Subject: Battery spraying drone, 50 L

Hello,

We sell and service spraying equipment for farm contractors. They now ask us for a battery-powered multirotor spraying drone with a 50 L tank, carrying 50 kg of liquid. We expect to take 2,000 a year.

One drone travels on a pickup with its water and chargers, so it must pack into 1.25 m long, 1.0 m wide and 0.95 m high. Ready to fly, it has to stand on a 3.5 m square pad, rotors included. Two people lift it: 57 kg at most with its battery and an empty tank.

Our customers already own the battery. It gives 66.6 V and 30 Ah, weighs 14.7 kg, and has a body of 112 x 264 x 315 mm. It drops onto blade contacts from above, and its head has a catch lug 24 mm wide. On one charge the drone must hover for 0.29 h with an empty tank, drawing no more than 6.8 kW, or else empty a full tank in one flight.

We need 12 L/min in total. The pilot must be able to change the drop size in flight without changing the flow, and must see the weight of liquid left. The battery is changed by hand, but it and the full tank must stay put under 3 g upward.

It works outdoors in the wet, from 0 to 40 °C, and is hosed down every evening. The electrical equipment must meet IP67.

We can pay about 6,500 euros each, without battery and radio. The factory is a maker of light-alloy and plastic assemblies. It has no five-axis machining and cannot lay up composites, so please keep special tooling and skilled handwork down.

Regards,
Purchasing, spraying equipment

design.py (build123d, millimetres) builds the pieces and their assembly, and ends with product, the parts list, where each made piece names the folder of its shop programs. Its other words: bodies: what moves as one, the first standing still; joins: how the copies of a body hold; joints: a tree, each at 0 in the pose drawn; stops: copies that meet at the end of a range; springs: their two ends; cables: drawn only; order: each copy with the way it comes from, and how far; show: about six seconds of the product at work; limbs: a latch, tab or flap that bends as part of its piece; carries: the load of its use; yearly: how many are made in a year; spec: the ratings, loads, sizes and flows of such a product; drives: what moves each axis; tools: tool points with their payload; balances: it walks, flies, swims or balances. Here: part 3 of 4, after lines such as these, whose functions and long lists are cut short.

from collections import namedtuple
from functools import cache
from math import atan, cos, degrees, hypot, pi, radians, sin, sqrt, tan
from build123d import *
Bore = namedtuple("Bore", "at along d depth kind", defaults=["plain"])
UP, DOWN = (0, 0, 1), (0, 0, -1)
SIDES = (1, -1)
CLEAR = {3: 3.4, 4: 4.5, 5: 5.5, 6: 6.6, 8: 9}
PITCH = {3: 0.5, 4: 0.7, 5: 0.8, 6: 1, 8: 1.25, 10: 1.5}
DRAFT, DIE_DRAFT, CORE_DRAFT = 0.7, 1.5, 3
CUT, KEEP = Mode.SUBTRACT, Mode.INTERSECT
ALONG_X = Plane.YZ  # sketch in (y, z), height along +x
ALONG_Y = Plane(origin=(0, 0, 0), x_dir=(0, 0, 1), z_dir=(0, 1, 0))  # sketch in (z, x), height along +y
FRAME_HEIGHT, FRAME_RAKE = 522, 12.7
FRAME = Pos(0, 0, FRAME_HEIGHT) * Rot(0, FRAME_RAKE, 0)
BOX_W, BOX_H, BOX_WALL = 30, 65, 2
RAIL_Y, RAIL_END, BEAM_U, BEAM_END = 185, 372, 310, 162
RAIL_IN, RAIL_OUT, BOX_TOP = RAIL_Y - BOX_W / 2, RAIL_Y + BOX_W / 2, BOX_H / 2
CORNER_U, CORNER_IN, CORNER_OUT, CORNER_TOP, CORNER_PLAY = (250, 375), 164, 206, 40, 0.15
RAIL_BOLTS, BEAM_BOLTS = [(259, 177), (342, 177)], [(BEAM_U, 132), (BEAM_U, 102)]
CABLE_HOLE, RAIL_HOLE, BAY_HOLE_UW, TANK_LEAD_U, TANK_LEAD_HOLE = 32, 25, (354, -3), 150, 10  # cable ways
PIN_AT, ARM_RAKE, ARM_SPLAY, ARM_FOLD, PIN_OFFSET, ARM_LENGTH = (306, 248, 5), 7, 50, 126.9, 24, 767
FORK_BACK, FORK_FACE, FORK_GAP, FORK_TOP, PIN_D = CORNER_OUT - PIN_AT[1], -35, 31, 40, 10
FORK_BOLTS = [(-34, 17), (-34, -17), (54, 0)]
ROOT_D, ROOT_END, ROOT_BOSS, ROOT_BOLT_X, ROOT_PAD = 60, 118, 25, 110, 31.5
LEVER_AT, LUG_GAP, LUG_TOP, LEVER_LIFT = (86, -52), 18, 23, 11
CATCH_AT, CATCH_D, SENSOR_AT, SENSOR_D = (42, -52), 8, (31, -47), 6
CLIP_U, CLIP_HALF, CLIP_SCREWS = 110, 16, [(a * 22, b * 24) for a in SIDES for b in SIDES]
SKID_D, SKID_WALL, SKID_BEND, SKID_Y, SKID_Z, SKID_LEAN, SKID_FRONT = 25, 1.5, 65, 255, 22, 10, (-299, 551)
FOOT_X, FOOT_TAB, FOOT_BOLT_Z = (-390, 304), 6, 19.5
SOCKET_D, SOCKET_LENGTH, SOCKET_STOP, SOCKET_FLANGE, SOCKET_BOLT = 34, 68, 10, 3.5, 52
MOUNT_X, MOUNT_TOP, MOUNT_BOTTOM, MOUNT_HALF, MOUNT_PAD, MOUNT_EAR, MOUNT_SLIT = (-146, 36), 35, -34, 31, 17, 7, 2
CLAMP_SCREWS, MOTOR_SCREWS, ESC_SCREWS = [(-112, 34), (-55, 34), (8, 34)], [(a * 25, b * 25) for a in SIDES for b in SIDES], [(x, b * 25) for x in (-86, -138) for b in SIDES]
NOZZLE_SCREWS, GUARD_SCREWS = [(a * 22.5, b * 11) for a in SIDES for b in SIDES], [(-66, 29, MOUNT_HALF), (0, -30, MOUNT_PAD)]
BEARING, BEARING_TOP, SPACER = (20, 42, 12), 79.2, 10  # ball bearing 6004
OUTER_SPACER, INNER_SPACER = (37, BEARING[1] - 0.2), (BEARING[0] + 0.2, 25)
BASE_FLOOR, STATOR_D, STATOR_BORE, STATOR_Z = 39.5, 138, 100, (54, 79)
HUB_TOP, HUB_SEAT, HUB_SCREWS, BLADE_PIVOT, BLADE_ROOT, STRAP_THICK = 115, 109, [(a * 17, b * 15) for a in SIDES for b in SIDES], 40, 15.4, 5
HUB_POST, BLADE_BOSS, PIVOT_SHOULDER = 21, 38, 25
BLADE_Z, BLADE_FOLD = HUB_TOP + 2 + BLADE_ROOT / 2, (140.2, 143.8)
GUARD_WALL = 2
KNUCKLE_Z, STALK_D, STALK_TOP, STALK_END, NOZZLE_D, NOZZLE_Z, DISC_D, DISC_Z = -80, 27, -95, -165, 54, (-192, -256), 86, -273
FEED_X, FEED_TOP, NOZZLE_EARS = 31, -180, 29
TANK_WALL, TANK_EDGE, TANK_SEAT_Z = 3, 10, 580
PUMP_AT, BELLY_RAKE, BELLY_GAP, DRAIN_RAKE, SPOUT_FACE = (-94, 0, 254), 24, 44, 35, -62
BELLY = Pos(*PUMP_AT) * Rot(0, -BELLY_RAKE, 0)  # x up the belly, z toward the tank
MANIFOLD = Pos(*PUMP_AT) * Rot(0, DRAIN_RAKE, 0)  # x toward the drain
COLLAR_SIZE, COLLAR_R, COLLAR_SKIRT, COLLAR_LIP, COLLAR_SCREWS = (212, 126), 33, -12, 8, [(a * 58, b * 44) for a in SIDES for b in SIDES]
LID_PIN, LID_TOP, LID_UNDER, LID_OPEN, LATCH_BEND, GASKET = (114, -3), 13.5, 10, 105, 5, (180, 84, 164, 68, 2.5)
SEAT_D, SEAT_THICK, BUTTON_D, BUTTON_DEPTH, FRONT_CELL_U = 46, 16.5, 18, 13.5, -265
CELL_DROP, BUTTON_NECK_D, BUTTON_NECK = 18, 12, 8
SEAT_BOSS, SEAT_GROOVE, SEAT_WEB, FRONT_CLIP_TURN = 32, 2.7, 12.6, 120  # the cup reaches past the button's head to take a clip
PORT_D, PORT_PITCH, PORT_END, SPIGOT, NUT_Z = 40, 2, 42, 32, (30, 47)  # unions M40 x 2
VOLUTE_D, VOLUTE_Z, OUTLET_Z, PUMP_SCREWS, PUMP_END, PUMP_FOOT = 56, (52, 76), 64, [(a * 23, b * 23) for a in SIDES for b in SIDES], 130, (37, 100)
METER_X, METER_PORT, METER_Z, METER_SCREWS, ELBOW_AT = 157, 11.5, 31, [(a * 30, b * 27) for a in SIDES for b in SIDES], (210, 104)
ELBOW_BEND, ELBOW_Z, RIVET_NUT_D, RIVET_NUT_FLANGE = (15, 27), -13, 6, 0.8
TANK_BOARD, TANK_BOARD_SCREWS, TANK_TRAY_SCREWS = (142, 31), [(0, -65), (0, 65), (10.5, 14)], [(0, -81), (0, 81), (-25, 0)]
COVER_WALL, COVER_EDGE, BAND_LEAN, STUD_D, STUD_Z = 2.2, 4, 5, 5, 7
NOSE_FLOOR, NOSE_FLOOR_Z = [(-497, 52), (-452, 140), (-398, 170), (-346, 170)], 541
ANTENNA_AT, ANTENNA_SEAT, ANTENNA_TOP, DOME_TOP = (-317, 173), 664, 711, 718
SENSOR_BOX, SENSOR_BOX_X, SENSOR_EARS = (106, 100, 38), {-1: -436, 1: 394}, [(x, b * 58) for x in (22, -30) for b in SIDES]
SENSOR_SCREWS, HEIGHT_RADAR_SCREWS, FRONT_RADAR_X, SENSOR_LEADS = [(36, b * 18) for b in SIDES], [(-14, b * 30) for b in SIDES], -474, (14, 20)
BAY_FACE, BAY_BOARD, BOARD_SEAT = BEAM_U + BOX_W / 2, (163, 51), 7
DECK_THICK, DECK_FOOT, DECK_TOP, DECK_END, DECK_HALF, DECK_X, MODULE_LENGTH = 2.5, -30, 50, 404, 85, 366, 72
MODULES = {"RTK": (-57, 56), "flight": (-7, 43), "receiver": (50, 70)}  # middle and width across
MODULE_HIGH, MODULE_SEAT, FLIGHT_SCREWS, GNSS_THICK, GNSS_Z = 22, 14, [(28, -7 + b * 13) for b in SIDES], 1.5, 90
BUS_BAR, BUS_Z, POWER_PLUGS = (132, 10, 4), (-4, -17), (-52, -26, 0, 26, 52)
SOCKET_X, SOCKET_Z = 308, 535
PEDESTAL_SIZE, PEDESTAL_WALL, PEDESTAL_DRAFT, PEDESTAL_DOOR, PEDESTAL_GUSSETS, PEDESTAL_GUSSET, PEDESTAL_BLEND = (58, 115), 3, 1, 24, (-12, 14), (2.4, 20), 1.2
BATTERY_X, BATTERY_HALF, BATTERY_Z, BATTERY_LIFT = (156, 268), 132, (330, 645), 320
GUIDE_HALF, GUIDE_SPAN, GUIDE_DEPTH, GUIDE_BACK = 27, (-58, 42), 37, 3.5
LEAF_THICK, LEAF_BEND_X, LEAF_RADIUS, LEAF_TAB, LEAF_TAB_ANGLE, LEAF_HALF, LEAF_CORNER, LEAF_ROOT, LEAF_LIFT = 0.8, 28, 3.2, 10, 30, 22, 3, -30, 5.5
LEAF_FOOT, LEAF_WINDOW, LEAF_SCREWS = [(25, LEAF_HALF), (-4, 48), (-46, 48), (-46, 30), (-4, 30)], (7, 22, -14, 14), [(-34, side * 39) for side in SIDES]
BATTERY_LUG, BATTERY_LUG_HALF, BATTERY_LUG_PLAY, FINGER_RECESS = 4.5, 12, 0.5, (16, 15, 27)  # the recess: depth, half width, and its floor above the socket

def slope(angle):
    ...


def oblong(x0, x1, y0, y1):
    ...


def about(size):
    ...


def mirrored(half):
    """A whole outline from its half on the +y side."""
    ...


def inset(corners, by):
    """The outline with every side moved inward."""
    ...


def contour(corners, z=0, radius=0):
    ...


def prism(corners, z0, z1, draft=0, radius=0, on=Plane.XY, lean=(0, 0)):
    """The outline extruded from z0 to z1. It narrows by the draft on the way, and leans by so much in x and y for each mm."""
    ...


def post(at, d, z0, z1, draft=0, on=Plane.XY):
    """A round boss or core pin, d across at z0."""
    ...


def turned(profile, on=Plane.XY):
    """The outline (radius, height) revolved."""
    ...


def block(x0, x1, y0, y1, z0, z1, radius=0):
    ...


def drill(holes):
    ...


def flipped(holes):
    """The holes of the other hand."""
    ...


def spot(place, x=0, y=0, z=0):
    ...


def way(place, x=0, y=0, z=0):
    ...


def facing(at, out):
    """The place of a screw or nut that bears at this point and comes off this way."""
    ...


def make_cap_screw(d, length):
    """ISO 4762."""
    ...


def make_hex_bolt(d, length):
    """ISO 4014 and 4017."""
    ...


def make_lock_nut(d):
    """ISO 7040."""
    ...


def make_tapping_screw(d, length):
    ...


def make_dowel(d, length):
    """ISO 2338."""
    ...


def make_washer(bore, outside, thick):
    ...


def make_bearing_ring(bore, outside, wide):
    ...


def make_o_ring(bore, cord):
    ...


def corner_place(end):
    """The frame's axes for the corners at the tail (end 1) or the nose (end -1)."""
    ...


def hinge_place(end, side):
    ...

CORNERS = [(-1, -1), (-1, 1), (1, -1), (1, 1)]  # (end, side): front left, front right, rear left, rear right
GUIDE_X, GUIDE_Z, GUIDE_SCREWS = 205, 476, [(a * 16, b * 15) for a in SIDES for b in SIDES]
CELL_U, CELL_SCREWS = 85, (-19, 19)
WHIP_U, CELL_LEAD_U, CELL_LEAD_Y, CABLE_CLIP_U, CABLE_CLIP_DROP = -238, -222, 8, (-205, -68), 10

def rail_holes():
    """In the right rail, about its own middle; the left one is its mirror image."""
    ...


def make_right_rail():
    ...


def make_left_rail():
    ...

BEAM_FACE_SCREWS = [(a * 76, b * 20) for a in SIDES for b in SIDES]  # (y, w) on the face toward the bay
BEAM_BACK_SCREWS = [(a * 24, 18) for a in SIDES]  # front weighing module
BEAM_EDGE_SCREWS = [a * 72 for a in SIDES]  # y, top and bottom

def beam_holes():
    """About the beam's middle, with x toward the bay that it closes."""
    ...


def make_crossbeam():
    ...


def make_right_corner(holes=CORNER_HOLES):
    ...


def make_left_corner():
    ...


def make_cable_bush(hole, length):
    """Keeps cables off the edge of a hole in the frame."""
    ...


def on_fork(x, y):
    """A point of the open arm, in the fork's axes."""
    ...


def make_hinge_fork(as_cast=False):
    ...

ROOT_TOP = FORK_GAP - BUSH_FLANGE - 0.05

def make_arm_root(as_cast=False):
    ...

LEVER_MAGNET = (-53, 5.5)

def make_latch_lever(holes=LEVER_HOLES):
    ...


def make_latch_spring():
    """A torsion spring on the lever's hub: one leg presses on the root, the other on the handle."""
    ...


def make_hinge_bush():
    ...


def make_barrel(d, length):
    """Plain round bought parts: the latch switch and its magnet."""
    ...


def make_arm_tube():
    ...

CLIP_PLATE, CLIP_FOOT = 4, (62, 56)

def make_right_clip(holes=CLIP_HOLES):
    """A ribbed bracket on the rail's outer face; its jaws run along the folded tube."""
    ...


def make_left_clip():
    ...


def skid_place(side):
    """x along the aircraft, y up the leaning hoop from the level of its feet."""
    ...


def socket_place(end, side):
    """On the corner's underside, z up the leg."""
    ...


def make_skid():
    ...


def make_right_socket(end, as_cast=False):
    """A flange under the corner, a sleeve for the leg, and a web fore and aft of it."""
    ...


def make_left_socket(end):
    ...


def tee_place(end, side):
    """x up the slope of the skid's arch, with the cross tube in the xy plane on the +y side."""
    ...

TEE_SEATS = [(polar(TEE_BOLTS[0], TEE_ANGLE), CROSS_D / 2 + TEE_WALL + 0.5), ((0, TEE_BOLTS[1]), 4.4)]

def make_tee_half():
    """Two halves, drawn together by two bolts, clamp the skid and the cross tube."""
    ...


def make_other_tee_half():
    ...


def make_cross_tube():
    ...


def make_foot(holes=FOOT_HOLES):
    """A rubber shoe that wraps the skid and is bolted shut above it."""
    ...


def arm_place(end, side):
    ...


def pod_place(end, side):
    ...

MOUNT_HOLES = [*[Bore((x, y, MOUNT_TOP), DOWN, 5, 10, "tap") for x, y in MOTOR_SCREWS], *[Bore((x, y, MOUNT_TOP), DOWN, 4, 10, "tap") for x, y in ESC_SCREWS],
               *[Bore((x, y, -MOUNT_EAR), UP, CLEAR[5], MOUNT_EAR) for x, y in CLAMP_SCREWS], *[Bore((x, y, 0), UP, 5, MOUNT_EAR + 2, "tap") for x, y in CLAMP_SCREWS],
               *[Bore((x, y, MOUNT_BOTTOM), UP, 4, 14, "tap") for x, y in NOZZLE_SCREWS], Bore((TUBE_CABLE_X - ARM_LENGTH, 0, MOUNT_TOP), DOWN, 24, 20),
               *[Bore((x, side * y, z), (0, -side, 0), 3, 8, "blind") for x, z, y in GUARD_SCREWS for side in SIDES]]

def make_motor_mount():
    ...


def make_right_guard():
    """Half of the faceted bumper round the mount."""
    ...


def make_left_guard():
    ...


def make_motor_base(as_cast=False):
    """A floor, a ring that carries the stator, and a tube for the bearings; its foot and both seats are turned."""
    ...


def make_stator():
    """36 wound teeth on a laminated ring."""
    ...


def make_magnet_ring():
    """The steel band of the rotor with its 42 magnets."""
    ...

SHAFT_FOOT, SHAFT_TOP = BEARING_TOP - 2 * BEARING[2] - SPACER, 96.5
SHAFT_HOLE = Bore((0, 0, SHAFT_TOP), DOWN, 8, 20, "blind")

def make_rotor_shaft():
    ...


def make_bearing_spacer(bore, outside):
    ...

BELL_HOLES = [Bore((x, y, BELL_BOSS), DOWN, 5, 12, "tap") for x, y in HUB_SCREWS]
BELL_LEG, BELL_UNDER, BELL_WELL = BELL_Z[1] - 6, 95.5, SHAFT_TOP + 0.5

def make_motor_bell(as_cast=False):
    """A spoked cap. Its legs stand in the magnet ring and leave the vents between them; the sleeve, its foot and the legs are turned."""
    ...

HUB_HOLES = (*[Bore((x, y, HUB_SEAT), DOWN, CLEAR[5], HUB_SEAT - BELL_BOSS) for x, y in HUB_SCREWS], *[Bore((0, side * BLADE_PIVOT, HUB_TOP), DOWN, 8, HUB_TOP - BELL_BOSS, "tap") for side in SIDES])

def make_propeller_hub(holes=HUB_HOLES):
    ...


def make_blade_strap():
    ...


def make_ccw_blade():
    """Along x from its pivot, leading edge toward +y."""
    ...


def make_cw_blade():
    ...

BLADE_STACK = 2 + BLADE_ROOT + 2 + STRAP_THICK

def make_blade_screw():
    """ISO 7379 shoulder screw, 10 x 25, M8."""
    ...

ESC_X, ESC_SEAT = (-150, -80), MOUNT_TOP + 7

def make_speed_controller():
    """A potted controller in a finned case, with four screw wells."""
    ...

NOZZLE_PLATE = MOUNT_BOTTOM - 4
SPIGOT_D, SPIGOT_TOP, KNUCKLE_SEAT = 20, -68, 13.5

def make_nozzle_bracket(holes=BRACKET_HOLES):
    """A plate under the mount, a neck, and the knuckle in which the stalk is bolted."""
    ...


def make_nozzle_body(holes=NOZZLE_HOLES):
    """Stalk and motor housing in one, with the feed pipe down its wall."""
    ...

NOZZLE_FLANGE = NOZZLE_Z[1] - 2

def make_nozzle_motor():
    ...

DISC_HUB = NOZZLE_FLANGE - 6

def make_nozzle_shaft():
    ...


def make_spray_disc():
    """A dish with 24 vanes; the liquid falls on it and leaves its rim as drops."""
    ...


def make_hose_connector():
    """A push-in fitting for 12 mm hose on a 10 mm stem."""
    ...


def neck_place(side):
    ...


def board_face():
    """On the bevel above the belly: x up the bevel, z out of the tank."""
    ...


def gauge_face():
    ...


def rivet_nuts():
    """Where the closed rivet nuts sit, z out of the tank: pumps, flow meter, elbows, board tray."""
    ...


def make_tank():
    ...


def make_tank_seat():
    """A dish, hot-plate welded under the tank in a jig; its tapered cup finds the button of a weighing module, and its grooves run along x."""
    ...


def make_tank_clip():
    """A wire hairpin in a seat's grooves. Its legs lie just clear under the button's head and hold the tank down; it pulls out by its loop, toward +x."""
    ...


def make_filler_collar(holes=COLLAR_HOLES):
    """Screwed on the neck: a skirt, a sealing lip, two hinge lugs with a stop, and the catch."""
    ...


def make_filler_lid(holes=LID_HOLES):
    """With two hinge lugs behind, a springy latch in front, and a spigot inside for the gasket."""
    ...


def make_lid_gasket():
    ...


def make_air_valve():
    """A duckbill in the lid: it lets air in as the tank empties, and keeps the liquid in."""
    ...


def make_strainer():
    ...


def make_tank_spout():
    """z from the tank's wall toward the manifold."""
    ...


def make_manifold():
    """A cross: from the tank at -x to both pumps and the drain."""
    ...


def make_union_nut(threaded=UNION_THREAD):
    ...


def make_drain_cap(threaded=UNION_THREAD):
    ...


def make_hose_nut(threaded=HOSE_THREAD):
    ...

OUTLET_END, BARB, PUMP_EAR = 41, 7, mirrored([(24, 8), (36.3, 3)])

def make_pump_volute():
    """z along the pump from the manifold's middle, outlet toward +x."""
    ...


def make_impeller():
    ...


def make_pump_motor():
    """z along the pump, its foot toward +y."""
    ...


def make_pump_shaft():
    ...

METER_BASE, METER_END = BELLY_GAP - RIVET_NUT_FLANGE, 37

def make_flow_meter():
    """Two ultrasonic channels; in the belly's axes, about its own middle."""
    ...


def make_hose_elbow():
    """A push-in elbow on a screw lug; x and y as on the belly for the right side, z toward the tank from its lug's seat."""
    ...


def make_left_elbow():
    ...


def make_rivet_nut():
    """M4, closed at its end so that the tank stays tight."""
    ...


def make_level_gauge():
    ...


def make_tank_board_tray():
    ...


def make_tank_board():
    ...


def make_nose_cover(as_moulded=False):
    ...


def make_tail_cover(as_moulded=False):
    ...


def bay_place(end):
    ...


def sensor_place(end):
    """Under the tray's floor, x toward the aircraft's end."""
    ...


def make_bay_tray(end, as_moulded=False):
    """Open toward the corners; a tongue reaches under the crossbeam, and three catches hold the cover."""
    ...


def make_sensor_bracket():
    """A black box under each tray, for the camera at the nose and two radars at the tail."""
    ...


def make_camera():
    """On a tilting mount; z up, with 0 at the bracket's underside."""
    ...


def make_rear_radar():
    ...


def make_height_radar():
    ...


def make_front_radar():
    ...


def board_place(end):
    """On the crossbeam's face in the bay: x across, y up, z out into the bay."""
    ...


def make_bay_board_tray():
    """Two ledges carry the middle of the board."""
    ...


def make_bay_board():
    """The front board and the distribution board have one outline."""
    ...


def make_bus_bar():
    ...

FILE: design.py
@cache
def make_power_plug():
    """A two-pole 200 A connector, mated; z along its leads."""
    with BuildPart() as plug:
        add([post((0, side * 6.5), 8, 0, 3) for side in SIDES] + [block(-8, 8, -14, 14, 3, 38, 5)])
        add([block(side * 7, side * 9, -8, 8, z, z + 1.5) for side in SIDES for z in (19, 26, 29, 32)], mode=CUT)
    return plug.part


def module_screws(name):
    middle, wide = MODULES[name]
    return [(a * (MODULE_LENGTH / 2 - 5), middle + b * (wide / 2 - 5)) for a in SIDES for b in SIDES]


DECK_SCREWS = module_screws("RTK") + module_screws("receiver") + FLIGHT_SCREWS
DECK_HOLES = [Bore((DECK_X + x, y, DECK_TOP), DOWN, 3, DECK_THICK, "tap") for x, y in DECK_SCREWS]
DECK_WINDOW = oblong(DECK_X - 10, DECK_X + 2, -27, 13)


@cache
def make_avionics_deck():
    """A bent bracket: its leg is screwed to the front crossbeam, its deck carries the modules."""
    t = DECK_THICK
    with BuildPart() as deck:
        with BuildSketch(Plane.XZ) as profile:
            Polygon((BAY_FACE, DECK_FOOT), (BAY_FACE + t, DECK_FOOT), (BAY_FACE + t, DECK_TOP - t), (DECK_END, DECK_TOP - t), (DECK_END, DECK_TOP), (BAY_FACE, DECK_TOP), align=None)
            fillet(profile.vertices().sort_by_distance((BAY_FACE + t, DECK_TOP - t))[0], t)
            fillet(profile.vertices().sort_by_distance((BAY_FACE - 9, DECK_TOP + 9))[0], 2 * t)
        extrude(amount=DECK_HALF, both=True)
        add(prism(DECK_WINDOW, DECK_TOP - t, DECK_TOP, radius=3), mode=CUT)
        drill([Bore((BAY_FACE, y, z), (1, 0, 0), CLEAR[4], t) for y, z in BEAM_FACE_SCREWS] + DECK_HOLES)
    return deck.part


@cache
def make_module(name):
    """A finned alloy case, about the middle of the deck."""
    (middle, wide), half = MODULES[name], MODULE_LENGTH / 2
    y0, y1 = middle - wide / 2, middle + wide / 2
    with BuildPart() as case:
        add(block(-half, half, y0, y1, 0, MODULE_SEAT, 2))
        if name == "flight":
            add(block(-half, half, y0 + 3, y1 - 3, MODULE_SEAT, MODULE_HIGH))
            add([block(x0, x1, middle + y - 1, middle + y + 1, MODULE_SEAT + 3, MODULE_HIGH) for y in (-8, -4, 0, 4, 8) for x0, x1 in ((10, half), (-half, -26))], mode=CUT)
            add([post(at, CLEAR[3], 0, MODULE_HIGH) for at in FLIGHT_SCREWS], mode=CUT)
        else:
            add(prism([(-half, y0 + 14), (14 - half, y0), (half - 14, y0), (half, y0 + 14), (half, y1 - 14), (half - 14, y1), (14 - half, y1), (-half, y1 - 14)], MODULE_SEAT, MODULE_HIGH, 12))
            add([block(x - 1, x + 1, y0, y1, MODULE_HIGH - 1.5, MODULE_HIGH) for x in (-26, -21, -16, 16, 21, 26)] + [post(at, CLEAR[3], 0, MODULE_SEAT) for at in module_screws(name)], mode=CUT)
            edge = y0 if middle < 0 else y1
            add([post((7, x), 6.4, edge, edge + (10 if middle > 0 else -10), on=ALONG_Y) for x in (-8, 8)])  # SMA sockets
            add([post((middle + y, 7), 6.4, half, half + 10, on=ALONG_X) for y in (-9, 9)] if name == "RTK" else [])
    return case.part


GNSS_FOOT, GNSS_RISER, GNSS_BACK, GNSS_HALF, GNSS_PLATE = 35, 18, -39, 19, (54, 112, 26)


@cache
def make_gnss_bracket():
    """A bent Z on the flight controller, about the middle of the deck."""
    t, low, high, middle = GNSS_THICK, MODULE_HIGH, GNSS_Z - DECK_TOP, MODULES["flight"][0]
    with BuildPart() as bracket:
        with BuildSketch(Plane.XZ.offset(-middle)) as profile:
            Polygon((GNSS_FOOT, low), (GNSS_FOOT, low + t), (GNSS_RISER + t, low + t), (GNSS_RISER + t, high), (GNSS_BACK, high), (GNSS_BACK, high - t), (GNSS_RISER, high - t), (GNSS_RISER, low), align=None)
            for corner, radius in (((GNSS_RISER + t, low + t), t), ((GNSS_RISER, high - t), t), ((GNSS_RISER - 2, low - 2), 2 * t), ((GNSS_RISER + t + 2, high + 2), 2 * t)):
                fillet(profile.vertices().sort_by_distance(corner)[0], radius)
        extrude(amount=GNSS_HALF, both=True)
        add(block(GNSS_BACK, GNSS_BACK + GNSS_PLATE[0], middle - GNSS_PLATE[1] / 2, middle + GNSS_PLATE[1] / 2, high - t, high, GNSS_PLATE[2]))
        drill([Bore((x, y, low), UP, CLEAR[3], t) for x, y in FLIGHT_SCREWS])
    return bracket.part


@cache
def make_gnss_puck():
    with BuildPart() as puck:
        add(turned([(0, 0), (26, 0), (27, 5), (25, 10), (18, 14), (0, 14)]))
    return puck.part


POST_D, POST_FLOOR = 41, 3


def post_seat(side):
    """The corner's top, from the rim of the antenna post."""
    return Pos(-ANTENNA_AT[0], -side * ANTENNA_AT[1], -ANTENNA_SEAT) * FRAME * Pos(0, 0, CORNER_TOP)


def post_holes(side):
    return [Bore(spot(post_seat(side), -RAIL_BOLTS[1][0], side * RAIL_BOLTS[1][1]), way(post_seat(side), z=1), CLEAR[5], POST_FLOOR + 1), Bore((-21, 0, -12), (1, 0, 0), 8, 8)]


@cache
def make_antenna_post(side, as_moulded=False):
    """An upright cup on the sloping corner, held by one of its bolts."""
    with BuildPart() as cup:
        add(post((0, 0), POST_D, 0, -50, 2).split(Plane(post_seat(side)), keep=Keep.TOP).solid())
        add(post((0, 0), POST_D - 5, 0, -50, 1).split(Plane(post_seat(side)).offset(POST_FLOOR), keep=Keep.TOP).solid(), mode=CUT)
        drill([] if as_moulded else post_holes(side))
    return cup.part


@cache
def make_rtk_antenna():
    top = ANTENNA_TOP - ANTENNA_SEAT
    with BuildPart() as antenna:
        add(turned([(0, -7), (POST_D / 2 - 2.6, -7), (POST_D / 2 - 2.5, 0), (POST_D / 2, 0), (POST_D / 2, 7), (15, 14), (12, 14), (12, top - 1.5), (10.5, top), (0, top)]))
    return antenna.part


@cache
def make_whip_antenna():
    with BuildPart() as whip:
        add(turned([(0, 5), (2.5, 5), (2.5, 0), (5.5, 0), (5.5, -22), (4.5, -24), (4.5, -70), (2, -74), (2, -170), (0, -170)]))
    return whip.part


@cache
def make_cable_clip():
    with BuildPart() as clip:
        add([block(-6, 6, -6, 6, -2, 0, 1), block(-4, 4, -4, 4, -CABLE_CLIP_DROP - 4, -1)])
        add(post((0, -CABLE_CLIP_DROP), 3.6, -5, 5, on=ALONG_X), mode=CUT)
    return clip.part


CELL_BODY = TANK_SEAT_Z - CELL_DROP
CELL_X = spot(FRAME, CELL_U, 0, BOX_TOP)[0]


@cache
def make_side_cell():
    """A weighing module in a level housing on the sloping rail; in the aircraft's axes, over the rail's middle."""
    seat = FRAME * Pos(CELL_U, 0, BOX_TOP)
    with BuildPart() as cell:
        add(block(CELL_X - 27, CELL_X + 27, -20, 20, 520, CELL_BODY, 3).split(Plane(seat), keep=Keep.TOP).solid())
        add([post((CELL_X + 3, 0), BUTTON_NECK_D, CELL_BODY, CELL_BODY + BUTTON_NECK), post((CELL_X + 3, 0), BUTTON_D, CELL_BODY + BUTTON_NECK, TANK_SEAT_Z - SEAT_THICK + BUTTON_DEPTH)])
        add([seat * post((u, 0), d, z0, z1) for u in CELL_SCREWS for d, z0, z1 in ((CLEAR[4], 0, 5), (7.6, 5, 34))], mode=CUT)
    return cell.part


FRONT_SEAT_W = (TANK_SEAT_Z - FRAME_HEIGHT) * cos(radians(FRAME_RAKE))


@cache
def make_front_cell():
    """A weighing module on a bracket; in the frame's axes."""
    back, top = BOX_W / 2 - BEAM_U, FRONT_SEAT_W - CELL_DROP
    with BuildPart() as cell:
        add([block(back, back + 5, -31, 31, -12, top - 6), prism([(-12, back), (top, back), (top, FRONT_CELL_U + 24), (top - 20, FRONT_CELL_U + 24)], -18, 18, on=ALONG_Y)])
        add([post((FRONT_CELL_U, 0), BUTTON_NECK_D, top, top + BUTTON_NECK), post((FRONT_CELL_U, 0), BUTTON_D, top + BUTTON_NECK, FRONT_SEAT_W - SEAT_THICK + BUTTON_DEPTH)])
        drill([Bore((back, y, w), (1, 0, 0), CLEAR[4], 5) for y, w in BEAM_BACK_SCREWS])
    return cell.part


PEDESTAL_EAR = 4
PEDESTAL_SEAT = Pos(-SOCKET_X, 0, -SOCKET_Z) * FRAME * Pos(BEAM_U, 0, BOX_TOP)
PEDESTAL_HOLES = tuple(Bore(spot(PEDESTAL_SEAT, 0, y), way(PEDESTAL_SEAT, z=1), CLEAR[4], PEDESTAL_EAR + 1) for y in BEAM_EDGE_SCREWS)
SOCKET_SCREWS = [(0, side * 47) for side in SIDES]
PEDESTAL_BACK = Pos(PEDESTAL_SIZE[0] / 2, 0, 0) * Rot(0, -90 - PEDESTAL_DRAFT, 0) * Rot(180, 0, 0)
PEDESTAL_BACK_WALL = PEDESTAL_WALL * (1 + slope(PEDESTAL_DRAFT))
PEDESTAL_HOLES += tuple(Bore(spot(PEDESTAL_BACK, *at), way(PEDESTAL_BACK, z=-1), CLEAR[4], PEDESTAL_WALL + 1) for at in LEAF_SCREWS)


def pedestal_skin():
    return prism(about(PEDESTAL_SIZE), 0, -70, -PEDESTAL_DRAFT, 6).split(Plane(PEDESTAL_SEAT), keep=Keep.TOP).solid()


def pedestal_gusset(u, side):
    """From the side wall out along an ear, beside its screw."""
    (x, _, z), wall, (thick, high) = spot(PEDESTAL_SEAT, u, 0, PEDESTAL_EAR / 2), PEDESTAL_SIZE[1] / 2 - 1, PEDESTAL_GUSSET
    rows = (z, thick / 2, 83), (z + high, thick / 2 - high * slope(DRAFT), wall + 1)
    return Solid.make_loft([contour(oblong(x - half, x + half, side * wall, side * y), level) for level, half, y in rows], ruled=True)


@cache
def make_socket_pedestal(holes=PEDESTAL_HOLES):
    """Stands on the rear crossbeam and holds the battery's socket level; the main leads leave by a door in its back, and the latch is bolted on astride them."""
    lean, (front, back) = Vector(way(PEDESTAL_SEAT.inverse(), z=1)), PEDESTAL_GUSSETS
    hollow = prism(inset(about(PEDESTAL_SIZE), PEDESTAL_WALL), -PEDESTAL_WALL, -70, -PEDESTAL_DRAFT, 3)
    with BuildPart() as pedestal:
        add(pedestal_skin())
        add(prism(oblong(front - 2, back + 2, -84, 84), 0, PEDESTAL_EAR, 2, on=Plane(PEDESTAL_SEAT), lean=(lean.X / lean.Z, 0)))
        add([pedestal_gusset(u, side) for u in PEDESTAL_GUSSETS for side in SIDES])
        between_gussets = pedestal.edges().filter_by_position(Axis.X, *[spot(PEDESTAL_SEAT, u, 0, PEDESTAL_EAR / 2)[0] for u in PEDESTAL_GUSSETS])
        fillet([edge for edge in between_gussets if edge.is_interior and edge.length > 10], PEDESTAL_BLEND)
        add([hollow.fillet(PEDESTAL_WALL / 2, hollow.faces().sort_by(Axis.Z)[-1].edges()), prism(oblong(15, 40, -PEDESTAL_DOOR, PEDESTAL_DOOR), -8, -70, -2), prism(about((18, 78)), 1, -4, -2, 3)], mode=CUT)
        add([post(at, 7.4, -2, -12, 1) for at in SOCKET_SCREWS])
        add([post(at, 2.65, 1, -13, -0.6) for at in SOCKET_SCREWS], mode=CUT)
        drill(holes)
    return pedestal.part


@cache
def make_battery_latch():
    """A spring leaf whose window snaps over the lug on the battery's head. The tab leads the lug in, and a finger pushes it back to let go."""
    t, outer, centre = LEAF_THICK, LEAF_RADIUS + LEAF_THICK, (LEAF_BEND_X, 0, LEAF_RADIUS + LEAF_THICK)
    with BuildPart() as leaf:
        with BuildSketch() as flat:
            Polygon((LEAF_BEND_X, LEAF_HALF), *mirrored(LEAF_FOOT), (LEAF_BEND_X, -LEAF_HALF), align=None)
            fillet(flat.vertices().filter_by_position(Axis.X, -100, LEAF_BEND_X - 1), LEAF_CORNER)
        extrude(amount=t)
        revolve(leaf.faces().sort_by(Axis.X)[-1], Axis(centre, (0, -1, 0)), LEAF_TAB_ANGLE)
        tab = Plane(Pos(centre) * Rot(0, -LEAF_TAB_ANGLE, 0) * Pos(0, 0, -outer))
        with BuildSketch(tab) as grip:
            Rectangle(LEAF_TAB, 2 * LEAF_HALF, align=(Align.MIN, Align.CENTER))
            fillet(grip.vertices().group_by(Axis.X)[-1], LEAF_CORNER)
        extrude(amount=t)
        add(block(*LEAF_WINDOW, 0, t, LEAF_CORNER / 2), mode=CUT)
        drill([Bore((*at, 0), UP, CLEAR[4], t) for at in LEAF_SCREWS])
    return leaf.part


def socket_blades(more):
    return [block(-7 - more, 7 + more, y - 0.6 - more, y + 0.6 + more, 8, 20 + more) for y in range(-25, 26, 5)] + [post((0, side * 34), 6 + 2 * more, 8, 24 + more) for side in SIDES]


@cache
def make_battery_socket():
    """A row of blade contacts between two guide pins."""
    with BuildPart() as socket:
        add([block(-17, 17, -54, 54, 0, 4, 5), block(-12, 12, -41, 41, 4, 8, 11), block(-8, 8, -37, 37, -20, 0, 3), *socket_blades(0)])
        add([post(at, 3.9, 0, 4) for at in SOCKET_SCREWS], mode=CUT)
    return socket.part


@cache
def make_battery_guide():
    """A ribbed block on the rail's inner face: x along the aircraft, y up, z inward. The battery's ribs run down its sides, and its shoulder stands on it."""
    low, high = GUIDE_SPAN
    with BuildPart() as guide:
        add(prism(oblong(-GUIDE_HALF, GUIDE_HALF, low, high), 0, GUIDE_DEPTH, DRAFT, 3))
        add([prism(inset(oblong(x0, x1, y0, y1), 1.5), GUIDE_DEPTH + 1, GUIDE_BACK, DRAFT, 1.5) for x0, x1 in ((1.5 - GUIDE_HALF, 0), (0, GUIDE_HALF - 1.5)) for y0, y1 in ((low + 1.5, -30), (-30, 0), (0, high - 1.5))], mode=CUT)
        add([post(at, CLEAR[4], -1, GUIDE_BACK + 1, -2) for at in GUIDE_SCREWS], mode=CUT)
    return guide.part


@cache
def make_battery():
    """18 cells in a ribbed case with a handle, in the aircraft's axes; its head reaches back over the socket, and has a ramped lug for the latch under a finger recess."""
    (x0, x1), (low, high), half = BATTERY_X, BATTERY_Z, BATTERY_HALF
    back, chin, ledge, (deep, wide, floor) = x1 + 68, SOCKET_Z + 8, SOCKET_Z + LEAF_WINDOW[1] - BATTERY_LUG_PLAY, FINGER_RECESS
    shoulder = GUIDE_Z + GUIDE_SPAN[1] - (RAIL_IN - half - 9) * slope(DRAFT)
    with BuildPart() as battery:
        add([block(x0, x1, -half, half, low, high, 12), prism([(x1 - 1, -60), (x1 + 50, -60), (back, -42), (back, 42), (x1 + 50, 60), (x1 - 1, 60)], chin, high - 20)])
        add(prism([(chin, back), (chin + 2 * BATTERY_LUG, back + BATTERY_LUG), (ledge, back + BATTERY_LUG), (ledge, back)], -BATTERY_LUG_HALF, BATTERY_LUG_HALF, on=ALONG_Y))
        add(block(back - deep, back + deep, -wide, wide, SOCKET_Z + floor, high, 5), mode=CUT)
        add([block(GUIDE_X + a * (GUIDE_HALF + 0.2), GUIDE_X + a * (GUIDE_HALF + 5), -half - 8, half + 8, low + 20, high - 10) for a in SIDES])
        add(block(GUIDE_X - GUIDE_HALF - 1, GUIDE_X + GUIDE_HALF + 1, -half - 9, half + 9, shoulder, high - 10))
        add([block(GUIDE_X - 7, GUIDE_X + 21, side * 78, side * 108, high, high + 9, 3) for side in SIDES] + [block(GUIDE_X - 4, GUIDE_X + 18, -78, 78, high + 4, high + 8)])
        add([block(x0 + 8, x0 + 28, -36, 36, high - 1, high, 2), *[block(x0, x0 + 2, y - 4, y + 4, low + 25, high - 60) for y in range(-96, 97, 24)]], mode=CUT)
        add([Pos(SOCKET_X, 0, SOCKET_Z) * blade for blade in socket_blades(0.02)], mode=CUT)
    return battery.part


# ---------------------------------------------------------------- where the copies stand

ENDS, HANDS = (-1, 1), (-1, 1)  # nose then tail, left then right
ARM_NAMES, HAND_NAMES = ["front left", "front right", "rear left", "rear right"], ["left", "right"]
OVER = Rot(180, 0, 0)
HINGES, ARMS, PODS = ([place(*corner) for corner in CORNERS] for place in (hinge_place, arm_place, pod_place))
TOPSIDE = [Location() if end * side > 0 else OVER for end, side in CORNERS]  # keeps bolt heads up where a hinge is turned over
CLOCKWISE = [end * side > 0 for end, side in CORNERS]
LEVERS = [arm * Pos(*LEVER_AT) for arm in ARMS]
BLADES = [[pod * Rot(0, 0, turn) * Pos(BLADE_PIVOT, 0, BLADE_Z) for turn in (90, -90)] for pod in PODS]
PIVOTS = [blade for pair in BLADES for blade in pair]
NOZZLES, NECKS = PODS[2:], [neck_place(side) for side in HANDS]
TEES = [tee_place(end, side) for end in ENDS for side in HANDS]
FEET = [Pos(x, side * SKID_Y, SKID_Z) for side in HANDS for x in FOOT_X]
PUMPS = [BELLY * Rot(-side * 90, 0, 0) for side in HANDS]
PUMP_MOTORS = [BELLY * Rot(0, 0, 90 + side * 90) * Rot(90, 0, 0) for side in HANDS]
PORTS = [MANIFOLD * Rot(0, -90, 0), *PUMPS, MANIFOLD * Rot(0, 90, 0)]  # tank, left pump, right pump, drain
OUTLETS = [pump * Pos(OUTLET_END + BARB - 1, 0, OUTLET_Z) * Rot(0, 90, 0) for pump in PUMPS]
METER_PORTS = [BELLY * Pos(METER_X + end * (METER_END + BARB - 1), side * METER_PORT, METER_Z) * Rot(0, end * 90, 0) for end in ENDS for side in HANDS]
ELBOWS = [BELLY * Pos(ELBOW_AT[0], side * ELBOW_AT[1], METER_BASE) for side in HANDS]
TANK_TRAY = board_face() * Pos(0, 0, RIVET_NUT_FLANGE)
SEATS = [Pos(CELL_X + 3, side * RAIL_Y, TANK_SEAT_Z) * Rot(0, 0, side * 90) for side in HANDS] + [FRAME * Pos(FRONT_CELL_U, 0, FRONT_SEAT_W) * Rot(0, 0, FRONT_CLIP_TURN)]
GUIDES = [Plane((GUIDE_X, side * RAIL_IN, GUIDE_Z), x_dir=(side, 0, 0), z_dir=(0, -side, 0)).location for side in HANDS]
CLIPS = [corner_place(end) * Pos(CLIP_U, side * RAIL_OUT, 0) for end, side in CORNERS]
CABLE_BUSHES = [corner_place(end) * facing((BAY_HOLE_UW[0], side * CORNER_IN, BAY_HOLE_UW[1]), (0, -side, 0)) for end, side in CORNERS]
DECK = bay_place(-1) * Pos(DECK_X, 0, DECK_TOP)
BUS = board_place(1) * Pos(0, 0, BOARD_SEAT + 1.6)
NOSE_PLUGS = [Pos(-385, side * 70, NOSE_FLOOR_Z + COVER_WALL + 8) * Rot(-side * 90, 0, 0) * Rot(0, 0, 90) for side in HANDS]
SOCKET = Pos(SOCKET_X, 0, SOCKET_Z)
LEAF = SOCKET * PEDESTAL_BACK
SENSOR_FLOORS = {end: sensor_place(end) * Pos(0, 0, -SENSOR_BOX[2]) for end in ENDS}
POSTS = [Pos(ANTENNA_AT[0], side * ANTENNA_AT[1], ANTENNA_SEAT) for side in HANDS]
SOCKET_FLAT = 17.72


def leg_socket(end, side):
    """The left sockets are mirrored in their own xz plane."""
    place = socket_place(end, 1)
    x_dir, z_dir, at = (Vector(v[0], side * v[1], v[2]) for v in (way(place, x=1), way(place, z=1), spot(place)))
    return Plane(at, x_dir=x_dir, z_dir=z_dir).location


def on_corners(bolts, w):
    return [FRAME * Pos(end * u, side * y, w) for end, side in CORNERS for u, y in bolts]


LEG_SOCKETS = [leg_socket(*corner) for corner in CORNERS]
LEG_BOLTS = [place * Rot(-90 * side, 0, 0) * Pos(0, side * SOCKET_BOLT, 0) for place, (_, side) in zip(LEG_SOCKETS, CORNERS)]
POST_BOLTS = (1, 5)  # of the sixteen corner bolts, these hold the antenna posts too
CORNER_BOLTS = [place for k, place in enumerate(on_corners(RAIL_BOLTS + BEAM_BOLTS, CORNER_TOP)) if k not in POST_BOLTS]
CORNER_NUTS = [place * Pos(0, 0, -SOCKET_FLANGE * (k % 4 < 3)) * OVER for k, place in enumerate(on_corners(RAIL_BOLTS + BEAM_BOLTS, -CORNER_TOP))]


if __name__ == "__main__":
    nut = {d: make_lock_nut(d) for d in (4, 5, 6, 8, 10)}
    assembly = Compound(children=[
        FRAME * Pos(0, RAIL_Y, 0) * make_right_rail(),  # Right rail-1
        FRAME * Pos(0, -RAIL_Y, 0) * make_left_rail(),  # Left rail-1
        *[bay_place(end) * Pos(BEAM_U, 0, 0) * make_crossbeam() for end in ENDS],  # Crossbeam
        *[corner_place(end) * Pos(BEAM_U, RAIL_Y, 0) * make_right_corner() for end in ENDS],  # Right corner
        *[corner_place(end) * Pos(BEAM_U, -RAIL_Y, 0) * make_left_corner() for end in ENDS],  # Left corner
        *[place * make_cable_bush(RAIL_HOLE, RAIL_IN + BOX_WALL + 0.5 - CORNER_IN) for place in CABLE_BUSHES],  # Cable bush
        FRAME * Pos(TANK_LEAD_U, RAIL_Y, -BOX_TOP) * OVER * make_cable_bush(TANK_LEAD_HOLE, BOX_WALL + 1),  # Grommet-1
        *[hinge * make_hinge_fork() for hinge in HINGES],  # Hinge fork
        *[hinge * facing((x, FORK_FACE, z), (0, 1, 0)) * make_cap_screw(8, 60) for hinge in HINGES for x, z in FORK_BOLTS],  # Fork bolt
        *[hinge * facing((x, CORNER_IN - PIN_AT[1], z), (0, -1, 0)) * nut[8] for hinge in HINGES for x, z in FORK_BOLTS],  # Fork nut
        *[hinge * Pos(*on_fork(*CATCH_AT), -FORK_TOP) * make_dowel(CATCH_D, 2 * FORK_TOP) for hinge in HINGES],  # Catch pin
        *[hinge * Pos(*on_fork(*SENSOR_AT), 8) * make_barrel(SENSOR_D, 32) for hinge in HINGES],  # Latch sensor
        *[hinge * top * Pos(0, 0, FORK_TOP) * make_hex_bolt(PIN_D, 95) for hinge, top in zip(HINGES, TOPSIDE)],  # Hinge bolt
        *[hinge * top * OVER * Pos(0, 0, FORK_TOP) * nut[10] for hinge, top in zip(HINGES, TOPSIDE)],  # Hinge nut
        *[place * make_left_clip() for place in CLIPS[::2]],  # Left arm clip
        *[place * make_right_clip() for place in CLIPS[1::2]],  # Right arm clip
        *[place * facing((x, side * CLIP_PLATE, z), (0, side, 0)) * make_cap_screw(4, 8) for place, (_, side) in zip(CLIPS, CORNERS) for x, z in CLIP_SCREWS],  # Clip screw
        *[skid_place(side) * make_skid() for side in HANDS],  # Skid
        *[foot * make_foot() for foot in FEET],  # Foot
        *[foot * facing((0, -FOOT_TAB, FOOT_BOLT_Z), (0, -1, 0)) * make_cap_screw(4, 20) for foot in FEET],  # Foot bolt
        *[foot * facing((0, FOOT_TAB, FOOT_BOLT_Z), (0, 1, 0)) * nut[4] for foot in FEET],  # Foot nut
        *[Plane((spot(tee)[0], 0, spot(tee)[2]), x_dir=(0, 1, 0), z_dir=way(tee, z=1)).location * make_cross_tube() for tee in TEES[::2]],  # Cross tube
        *[tee * make_tee_half() for tee in TEES],  # Tee half
        *[tee * make_other_tee_half() for tee in TEES],  # Other tee half
        *[tee * Pos(*TEE_SEATS[0][0], TEE_SEATS[0][1]) * make_cap_screw(4, 35) for tee in TEES],  # Cross tube bolt
        *[tee * Pos(*TEE_SEATS[1][0], TEE_SEATS[1][1]) * make_cap_screw(4, 16) for tee in TEES],  # Tee bolt
        *[tee * Pos(*at, -z) * OVER * nut[4] for tee in TEES for at, z in TEE_SEATS],  # Tee nut
        LEG_SOCKETS[0] * make_left_socket(-1),  # Front left leg socket-1
        LEG_SOCKETS[1] * make_right_socket(-1),  # Front right leg socket-1
        LEG_SOCKETS[2] * make_left_socket(1),  # Rear left leg socket-1
        LEG_SOCKETS[3] * make_right_socket(1),  # Rear right leg socket-1
        *[place * Pos(0, 0, SOCKET_FLAT) * make_cap_screw(5, 45) for place in LEG_BOLTS],  # Leg bolt
        *[place * OVER * Pos(0, 0, SOCKET_FLAT) * nut[5] for place in LEG_BOLTS],  # Leg nut
        *[place * make_cap_screw(5, 90) for place in CORNER_BOLTS],  # Corner bolt
        *[place * nut[5] for place in CORNER_NUTS],  # Corner nut
        *[arm * make_arm_root() for arm in ARMS],  # Arm root
        *[arm * Pos(0, PIN_OFFSET, 0) * turn * Pos(0, 0, ROOT_TOP) * make_hinge_bush() for arm in ARMS for turn in (Location(), OVER)],  # Hinge bush
        *[lever * make_latch_lever() for lever in LEVERS],  # Latch lever
        *[lever * Pos(*LEVER_MAGNET, 3) * make_barrel(4, 2) for lever in LEVERS],  # Latch magnet
        *[lever * make_latch_spring() for lever in LEVERS],  # Latch spring
        *[lever * top * Pos(0, 0, LUG_TOP) * make_hex_bolt(6, 55) for lever, top in zip(LEVERS, TOPSIDE)],  # Lever bolt
        *[lever * top * OVER * Pos(0, 0, LUG_TOP) * nut[6] for lever, top in zip(LEVERS, TOPSIDE)],  # Lever nut
        *[arm * top * make_arm_tube() for arm, top in zip(ARMS, TOPSIDE)],  # Arm tube
        *[arm * top * Pos(ROOT_BOLT_X, 0, ROOT_PAD) * make_cap_screw(5, 70) for arm, top in zip(ARMS, TOPSIDE)],  # Root bolt
        *[arm * top * OVER * Pos(ROOT_BOLT_X, 0, ROOT_PAD) * nut[5] for arm, top in zip(ARMS, TOPSIDE)],  # Root nut
        *[pod * make_motor_mount() for pod in PODS],  # Motor mount

        *[pod * Pos(*at, -MOUNT_EAR) * OVER * make_cap_screw(5, 16) for pod in PODS for at in CLAMP_SCREWS],  # Clamp screw
        *[pod * make_motor_base() for pod in PODS],  # Motor base
        *[pod * Pos(*at, BASE_FLOOR) * make_cap_screw(5, 12) for pod in PODS for at in MOTOR_SCREWS],  # Motor screw
        *[pod * make_stator() for pod in PODS],  # Motor stator
        *[pod * Pos(0, 0, z) * make_bearing_ring(27.1, *BEARING[1:]) for pod in PODS for z in (BEARING_TOP - BEARING[2], SHAFT_FOOT)],  # Bearing outer ring
        *[pod * Pos(0, 0, z) * make_bearing_ring(BEARING[0], 27, BEARING[2]) for pod in PODS for z in (BEARING_TOP - BEARING[2], SHAFT_FOOT)],  # Bearing inner ring
        *[pod * Pos(0, 0, z) * make_bearing_spacer(*OUTER_SPACER) for pod in PODS for z in (SHAFT_FOOT + BEARING[2], SHAFT_FOOT - SPACER)],  # Outer spacer
        *[pod * Pos(0, 0, SHAFT_FOOT + BEARING[2]) * make_bearing_spacer(*INNER_SPACER) for pod in PODS],  # Inner spacer
        *[pod * make_rotor_shaft() for pod in PODS],  # Rotor shaft
        *[pod * make_motor_bell() for pod in PODS],  # Motor bell
        *[pod * make_magnet_ring() for pod in PODS],  # Motor rotor
        *[pod * Pos(0, 0, BELL_WELL) * make_washer(8.4, 24, 2) for pod in PODS],  # Bell washer
        *[pod * Pos(0, 0, BELL_WELL + 2) * make_cap_screw(8, 20) for pod in PODS],  # Bell screw
        *[pod * make_propeller_hub() for pod in PODS],  # Propeller hub
        *[pod * Pos(*at, HUB_SEAT) * make_cap_screw(5, 16) for pod in PODS for at in HUB_SCREWS],  # Hub screw
        *[blade * make_cw_blade() for pair, cw in zip(BLADES, CLOCKWISE) if cw for blade in pair],  # CW propeller blade
        *[blade * make_ccw_blade() for pair, cw in zip(BLADES, CLOCKWISE) if not cw for blade in pair],  # CCW propeller blade
        *[pivot * Pos(0, 0, z) * make_washer(10.5, 20, 2) for pivot in PIVOTS for z in (-BLADE_ROOT / 2 - 2, BLADE_ROOT / 2)],  # Friction washer
        *[pod * Pos(0, 0, HUB_TOP + BLADE_STACK - STRAP_THICK) * make_blade_strap() for pod in PODS],  # Hub strap
        *[pivot * Pos(0, 0, HUB_TOP + BLADE_STACK - BLADE_Z) * make_washer(10.5, 20, 0.5) for pivot in PIVOTS],  # Wave washer
        *[pivot * Pos(0, 0, HUB_TOP + PIVOT_SHOULDER - BLADE_Z) * make_blade_screw() for pivot in PIVOTS],  # Pivot screw
        *[pod * make_speed_controller() for pod in PODS],  # Speed controller
        *[pod * Pos(*at, ESC_SEAT) * make_cap_screw(4, 14) for pod in PODS for at in ESC_SCREWS],  # Controller screw
        *[pod * make_right_guard() for pod in PODS],  # Right motor guard
        *[pod * make_left_guard() for pod in PODS],  # Left motor guard
        *[pod * facing((x, side * (y + GUARD_WALL), z), (0, side, 0)) * make_cap_screw(3, 8) for pod in PODS for side in SIDES for x, z, y in GUARD_SCREWS],  # Guard screw
        *[pod * make_nozzle_bracket() for pod in NOZZLES],  # Nozzle bracket
        *[pod * Pos(*at, NOZZLE_PLATE) * OVER * make_cap_screw(4, 12) for pod in NOZZLES for at in NOZZLE_SCREWS],  # Bracket screw
        *[pod * make_nozzle_body() for pod in NOZZLES],  # Nozzle body
        *[pod * facing((KNUCKLE_SEAT, 0, KNUCKLE_Z), (1, 0, 0)) * make_cap_screw(4, 35) for pod in NOZZLES],  # Knuckle bolt
        *[pod * facing((-KNUCKLE_SEAT, 0, KNUCKLE_Z), (-1, 0, 0)) * nut[4] for pod in NOZZLES],  # Knuckle nut
        *[pod * make_nozzle_motor() for pod in NOZZLES],  # Nozzle motor
        *[pod * make_nozzle_shaft() for pod in NOZZLES],  # Nozzle motor shaft
        *[pod * Pos(0, side * NOZZLE_EARS, NOZZLE_FLANGE) * OVER * make_tapping_screw(2.9, 9.5) for pod in NOZZLES for side in SIDES],  # Nozzle screw
        *[pod * make_spray_disc() for pod in NOZZLES],  # Spray disc
        *[pod * Pos(0, 0, DISC_HUB - 6) * OVER * nut[4] for pod in NOZZLES],  # Disc nut
        *[pod * Pos(FEED_X + 0.5, 0, FEED_TOP) * make_hose_connector() for pod in NOZZLES],  # Hose connector
        *[Pos(0, side * RAIL_Y, 0) * make_side_cell() for side in HANDS],  # Side weighing module
        *[FRAME * Pos(CELL_U + u, side * RAIL_Y, BOX_TOP + 5) * make_cap_screw(4, 10) for side in HANDS for u in CELL_SCREWS],  # Side module screw
        FRAME * make_front_cell(),  # Front weighing module-1
        *[FRAME * facing((BOX_W / 2 - BEAM_U + 5, y, w), (1, 0, 0)) * make_cap_screw(4, 10) for y, w in BEAM_BACK_SCREWS],  # Front module screw
        *[FRAME * Pos(WHIP_U, side * RAIL_Y, -BOX_TOP) * make_whip_antenna() for side in HANDS],  # Whip antenna
        *[FRAME * Pos(u, side * (RAIL_Y + CELL_LEAD_Y), -BOX_TOP) * make_cable_clip() for side in HANDS for u in CABLE_CLIP_U],  # Cable clip
        *[guide * make_battery_guide() for guide in GUIDES],  # Battery guide
        *[guide * Pos(*at, GUIDE_BACK) * make_cap_screw(4, 8) for guide in GUIDES for at in GUIDE_SCREWS],  # Guide screw
        SOCKET * make_socket_pedestal(),  # Socket pedestal-1
        *[bay_place(1) * Pos(BEAM_U, y, BOX_TOP + PEDESTAL_EAR) * make_cap_screw(4, 8) for y in BEAM_EDGE_SCREWS],  # Pedestal screw
        LEAF * make_battery_latch(),  # Battery latch-1
        *[LEAF * Pos(*at, LEAF_THICK) * make_cap_screw(4, 12) for at in LEAF_SCREWS],  # Battery latch bolt
        *[LEAF * Pos(*at, -PEDESTAL_BACK_WALL) * OVER * nut[4] for at in LEAF_SCREWS],  # Battery latch nut
        SOCKET * make_battery_socket(),  # Battery socket-1
        *[SOCKET * Pos(*at, 4) * make_tapping_screw(3.5, 13) for at in SOCKET_SCREWS],  # Socket screw
        Location() * make_battery(),  # Battery-1
        bay_place(-1) * make_avionics_deck(),  # Avionics deck-1
        *[board_place(end) * make_bay_board_tray() for end in ENDS],  # Board tray
        board_place(-1) * Pos(0, 0, BOARD_SEAT) * make_bay_board(),  # Front board-1
        board_place(1) * Pos(0, 0, BOARD_SEAT) * make_bay_board(),  # Distribution board-1
        *[board_place(end) * Pos(*at, BOARD_SEAT + 1.6) * make_cap_screw(4, 16) for end in ENDS for at in BEAM_FACE_SCREWS],  # Board screw
        *[BUS * Pos(0, z) * make_bus_bar() for z in BUS_Z],  # Bus bar
        *[BUS * Pos(x, sum(BUS_Z) / 2, BUS_BAR[2]) * make_power_plug() for x in POWER_PLUGS],  # Power connector
        *[place * make_power_plug() for place in NOSE_PLUGS],  # Inline power connector
        DECK * make_module("RTK"),  # RTK module-1
        DECK * make_module("flight"),  # Flight controller-1
        DECK * make_module("receiver"),  # Receiver module-1
        *[DECK * Pos(*at, MODULE_SEAT) * make_cap_screw(3, 18) for at in DECK_SCREWS[:8]],  # Module screw
        DECK * make_gnss_bracket(),  # GNSS bracket-1
        *[DECK * Pos(*at, MODULE_HIGH + GNSS_THICK) * make_cap_screw(3, 30) for at in FLIGHT_SCREWS],  # Flight controller screw
        DECK * Pos(GNSS_BACK + 27, MODULES["flight"][0], GNSS_Z - DECK_TOP) * make_gnss_puck(),  # GNSS receiver-1
        POSTS[0] * make_antenna_post(-1),  # Left antenna post-1
        POSTS[1] * make_antenna_post(1),  # Right antenna post-1
        *[FRAME * Pos(-RAIL_BOLTS[1][0], side * RAIL_BOLTS[1][1], CORNER_TOP + POST_FLOOR) * make_cap_screw(5, 100) for side in HANDS],  # Post bolt
        *[place * make_rtk_antenna() for place in POSTS],  # RTK antenna
        Location() * make_bay_tray(-1),  # Nose tray-1
        Location() * make_bay_tray(1),  # Tail tray-1
        *[bay_place(end) * Pos(BEAM_U, y, -BOX_TOP - 3) * OVER * make_cap_screw(4, 8) for end in ENDS for y in BEAM_EDGE_SCREWS],  # Tray screw
        Location() * make_nose_cover(),  # Nose cover-1
        Location() * make_tail_cover(),  # Tail cover-1
        *[sensor_place(end) * make_sensor_bracket() for end in ENDS],  # Sensor bracket
        *[sensor_place(end) * Pos(*at, -3) * OVER * make_tapping_screw(3.5, 13) for end in ENDS for at in SENSOR_EARS],  # Sensor bracket screw
        SENSOR_FLOORS[-1] * make_camera(),  # Camera-1
        SENSOR_FLOORS[1] * make_rear_radar(),  # Rear radar-1
        *[SENSOR_FLOORS[end] * Pos(*at, COVER_WALL) * make_cap_screw(4, 8) for end in ENDS for at in SENSOR_SCREWS],  # Sensor screw
        SENSOR_FLOORS[1] * Pos(0, 0, COVER_WALL) * make_height_radar(),  # Height radar-1
        Pos(FRONT_RADAR_X, 0, NOSE_FLOOR_Z + COVER_WALL) * make_front_radar(),  # Front radar-1
        *[place * OVER * make_cap_screw(4, 8) for place in [*[Pos(FRONT_RADAR_X, side * 30, NOSE_FLOOR_Z) for side in SIDES], *[SENSOR_FLOORS[1] * Pos(*at) for at in HEIGHT_RADAR_SCREWS]]],  # Radar screw
        Location() * make_tank(),  # Tank-1
        *[seat * make_tank_seat() for seat in SEATS],  # Tank seat
        *[seat * make_tank_clip() for seat in SEATS],  # Tank clip
        *[place * make_rivet_nut() for place in rivet_nuts()],  # Rivet nut
        gauge_face() * make_level_gauge(),  # Level gauge-1
        MANIFOLD * Pos(SPOUT_FACE, 0, 0) * Rot(0, 90, 0) * make_tank_spout(),  # Tank spout-1
        MANIFOLD * make_manifold(),  # Manifold-1
        *[port * Pos(0, 0, NUT_Z[0]) * make_union_nut() for port in PORTS[:3]],  # Union nut
        PORTS[3] * Pos(0, 0, NUT_Z[0]) * make_drain_cap(),  # Drain cap-1
        *[port * Pos(0, 0, PORT_END + 1.05) * make_o_ring(SPIGOT, 2.5) for port in PORTS],  # Union O-ring
        *[pump * make_pump_volute() for pump in PUMPS],  # Pump volute
        *[pump * make_impeller() for pump in PUMPS],  # Pump impeller
        *[motor * make_pump_motor() for motor in PUMP_MOTORS],  # Pump motor
        *[pump * make_pump_shaft() for pump in PUMPS],  # Pump motor shaft
        *[pump * Pos(0, 0, VOLUTE_Z[1] - 3.15) * make_o_ring(46.3, 2) for pump in PUMPS],  # Pump O-ring
        *[pump * Pos(*at, VOLUTE_Z[1] - 4) * OVER * make_cap_screw(3, 10) for pump in PUMPS for at in PUMP_SCREWS],  # Volute screw
        BELLY * Pos(METER_X, 0, 0) * make_flow_meter(),  # Flow meter-1
        *[port * Pos(0, 0, -15) * make_hose_nut() for port in OUTLETS + METER_PORTS],  # Hose nut
        ELBOWS[0] * make_left_elbow(),  # Left hose elbow-1
        ELBOWS[1] * make_hose_elbow(),  # Right hose elbow-1
        TANK_TRAY * make_tank_board_tray(),  # Tank board tray-1
        *[place * Pos(0, 0, RIVET_NUT_FLANGE + 3) * make_cap_screw(4, 12) for place in rivet_nuts()],  # Tank screw
        TANK_TRAY * Pos(0, 0, BOARD_SEAT) * make_tank_board(),  # Tank board-1
        *[TANK_TRAY * Pos(*at, BOARD_SEAT + 1.6) * make_tapping_screw(2.9, 6.5) for at in TANK_BOARD_SCREWS],  # Tank board screw
        *[neck * make_filler_collar() for neck in NECKS],  # Filler collar
        *[neck * Pos(*at) * make_rivet_nut() for neck in NECKS for at in COLLAR_SCREWS],  # Collar nut
        *[neck * Pos(*at, 3) * make_cap_screw(4, 12) for neck in NECKS for at in COLLAR_SCREWS],  # Collar screw
        *[neck * make_strainer() for neck in NECKS],  # Strainer
        *[neck * make_filler_lid() for neck in NECKS],  # Filler lid
        *[neck * Pos(0, 0, LID_UNDER - GASKET[4]) * make_lid_gasket() for neck in NECKS],  # Lid gasket
        *[neck * Pos(0, 0, LID_TOP) * make_air_valve() for neck in NECKS],  # Air valve
        *[neck * facing((LID_PIN[0], -25, LID_PIN[1]), (0, 1, 0)) * make_dowel(4, 50) for neck in NECKS],  # Lid pin
    ])


# ---------------------------------------------------------------- the product

BLACK, PAINTED, ANODISED, GREY, STEEL = "#26262b plastic", "#35343c paint", "#3d3c45 anodised", "#8f8ca3 plastic", "stainless steel"


def copies(name, count=1, k=0):
    """The k-th lot of so many copies of a piece."""
    return [f"{name}-{k * count + n + 1}" for n in range(count)]


def threads(holes):
    return [{"male": False, "d": hole.d, "pitch": PITCH[hole.d], "from": list(hole.at), "to": list(Vector(hole.at) + Vector(hole.along) * hole.depth)} for hole in holes if hole.kind in ("tap", "blind")]


def thread(d, pitch, start, end, male=False):
    return {"male": male, "d": d, "pitch": pitch, "from": list(start), "to": list(end)}


def made(name, material, finish, **more):
    return {name: {"folder": name.lower().replace(" ", "_"), "material": material, "finish": finish, **more}}


def unit(name, what, material, finish, grams, **more):
    return {name: {"bought": what, "material": material, "finish": finish, "grams": grams, **more}}


def standard(what, *names, **more):
    stainless = {"material": "stainless steel 304", "finish": STEEL if " M4x8" in what else "blackened steel"} if what.startswith(("ISO", "TAPPING", "DIN")) else {}
    return {name: {"bought": what, **stainless, **more} for name in names}


ALLOY, DIE_CAST, NYLON = "aluminium 6061-T6", "aluminium A380", "PA6-GF30"
MAIN_MOTOR, NOZZLE_MOTOR, PUMP_MOTOR = "frameless outrunner motor 138 x 25, potted stator, 45 rpm/V, 66.6 V 3500 W, 10900 W peak, sensorless", "sealed brushless nozzle motor 66.6 V 500 W with driver, sensorless", "canned brushless pump motor 66.6 V 30 W with driver, sensorless"
RIVET_NUT, RIVET_NUT_THREAD = ("closed-end sealed rivet nut M4 A4", "stainless steel 316", STEEL, 2), [thread(4, 0.7, (0, 0, RIVET_NUT_FLANGE), (0, 0, -11))]
PIECES = {
    **made("Right rail", ALLOY, ANODISED, threads=threads(rail_holes())), **made("Left rail", ALLOY, ANODISED, threads=threads(flipped(rail_holes()))), **made("Crossbeam", ALLOY, ANODISED, threads=threads(beam_holes())),
    **made("Right corner", DIE_CAST, PAINTED), **made("Left corner", DIE_CAST, PAINTED), **made("Hinge fork", DIE_CAST, PAINTED), **made("Arm root", DIE_CAST, PAINTED), **made("Latch lever", DIE_CAST, PAINTED),
    **made("Latch spring", "stainless spring steel 301", STEEL, flexible=True), **made("Left arm clip", "PA6", BLACK), **made("Right arm clip", "PA6", BLACK),
    **made("Skid", ALLOY, "#17171a paint"), **made("Cross tube", ALLOY, "#17171a paint"), **made("Foot", "rubber EPDM", "#3d3c45 rubber"), **made("Tee half", NYLON, "#3d3c45 plastic"), **made("Other tee half", NYLON, "#3d3c45 plastic"),
    **{name: piece for corner in ARM_NAMES for name, piece in made(f"{corner.capitalize()} leg socket", DIE_CAST, PAINTED).items()},
    **made("Motor mount", "aluminium 6063-T6", ANODISED, threads=threads(MOUNT_HOLES)), **made("Motor base", DIE_CAST, PAINTED), **made("Motor bell", DIE_CAST, PAINTED, threads=threads(BELL_HOLES)),
    **made("Rotor shaft", "stainless steel 303", STEEL, threads=threads([SHAFT_HOLE])), **made("Outer spacer", ALLOY, "aluminium"), **made("Inner spacer", ALLOY, "aluminium"),
    **made("Propeller hub", DIE_CAST, PAINTED, threads=threads(HUB_HOLES)), **made("Hub strap", ALLOY, ANODISED),
    **made("CW propeller blade", "PA6-CF30", "#45444b plastic"), **made("CCW propeller blade", "PA6-CF30", "#45444b plastic"),
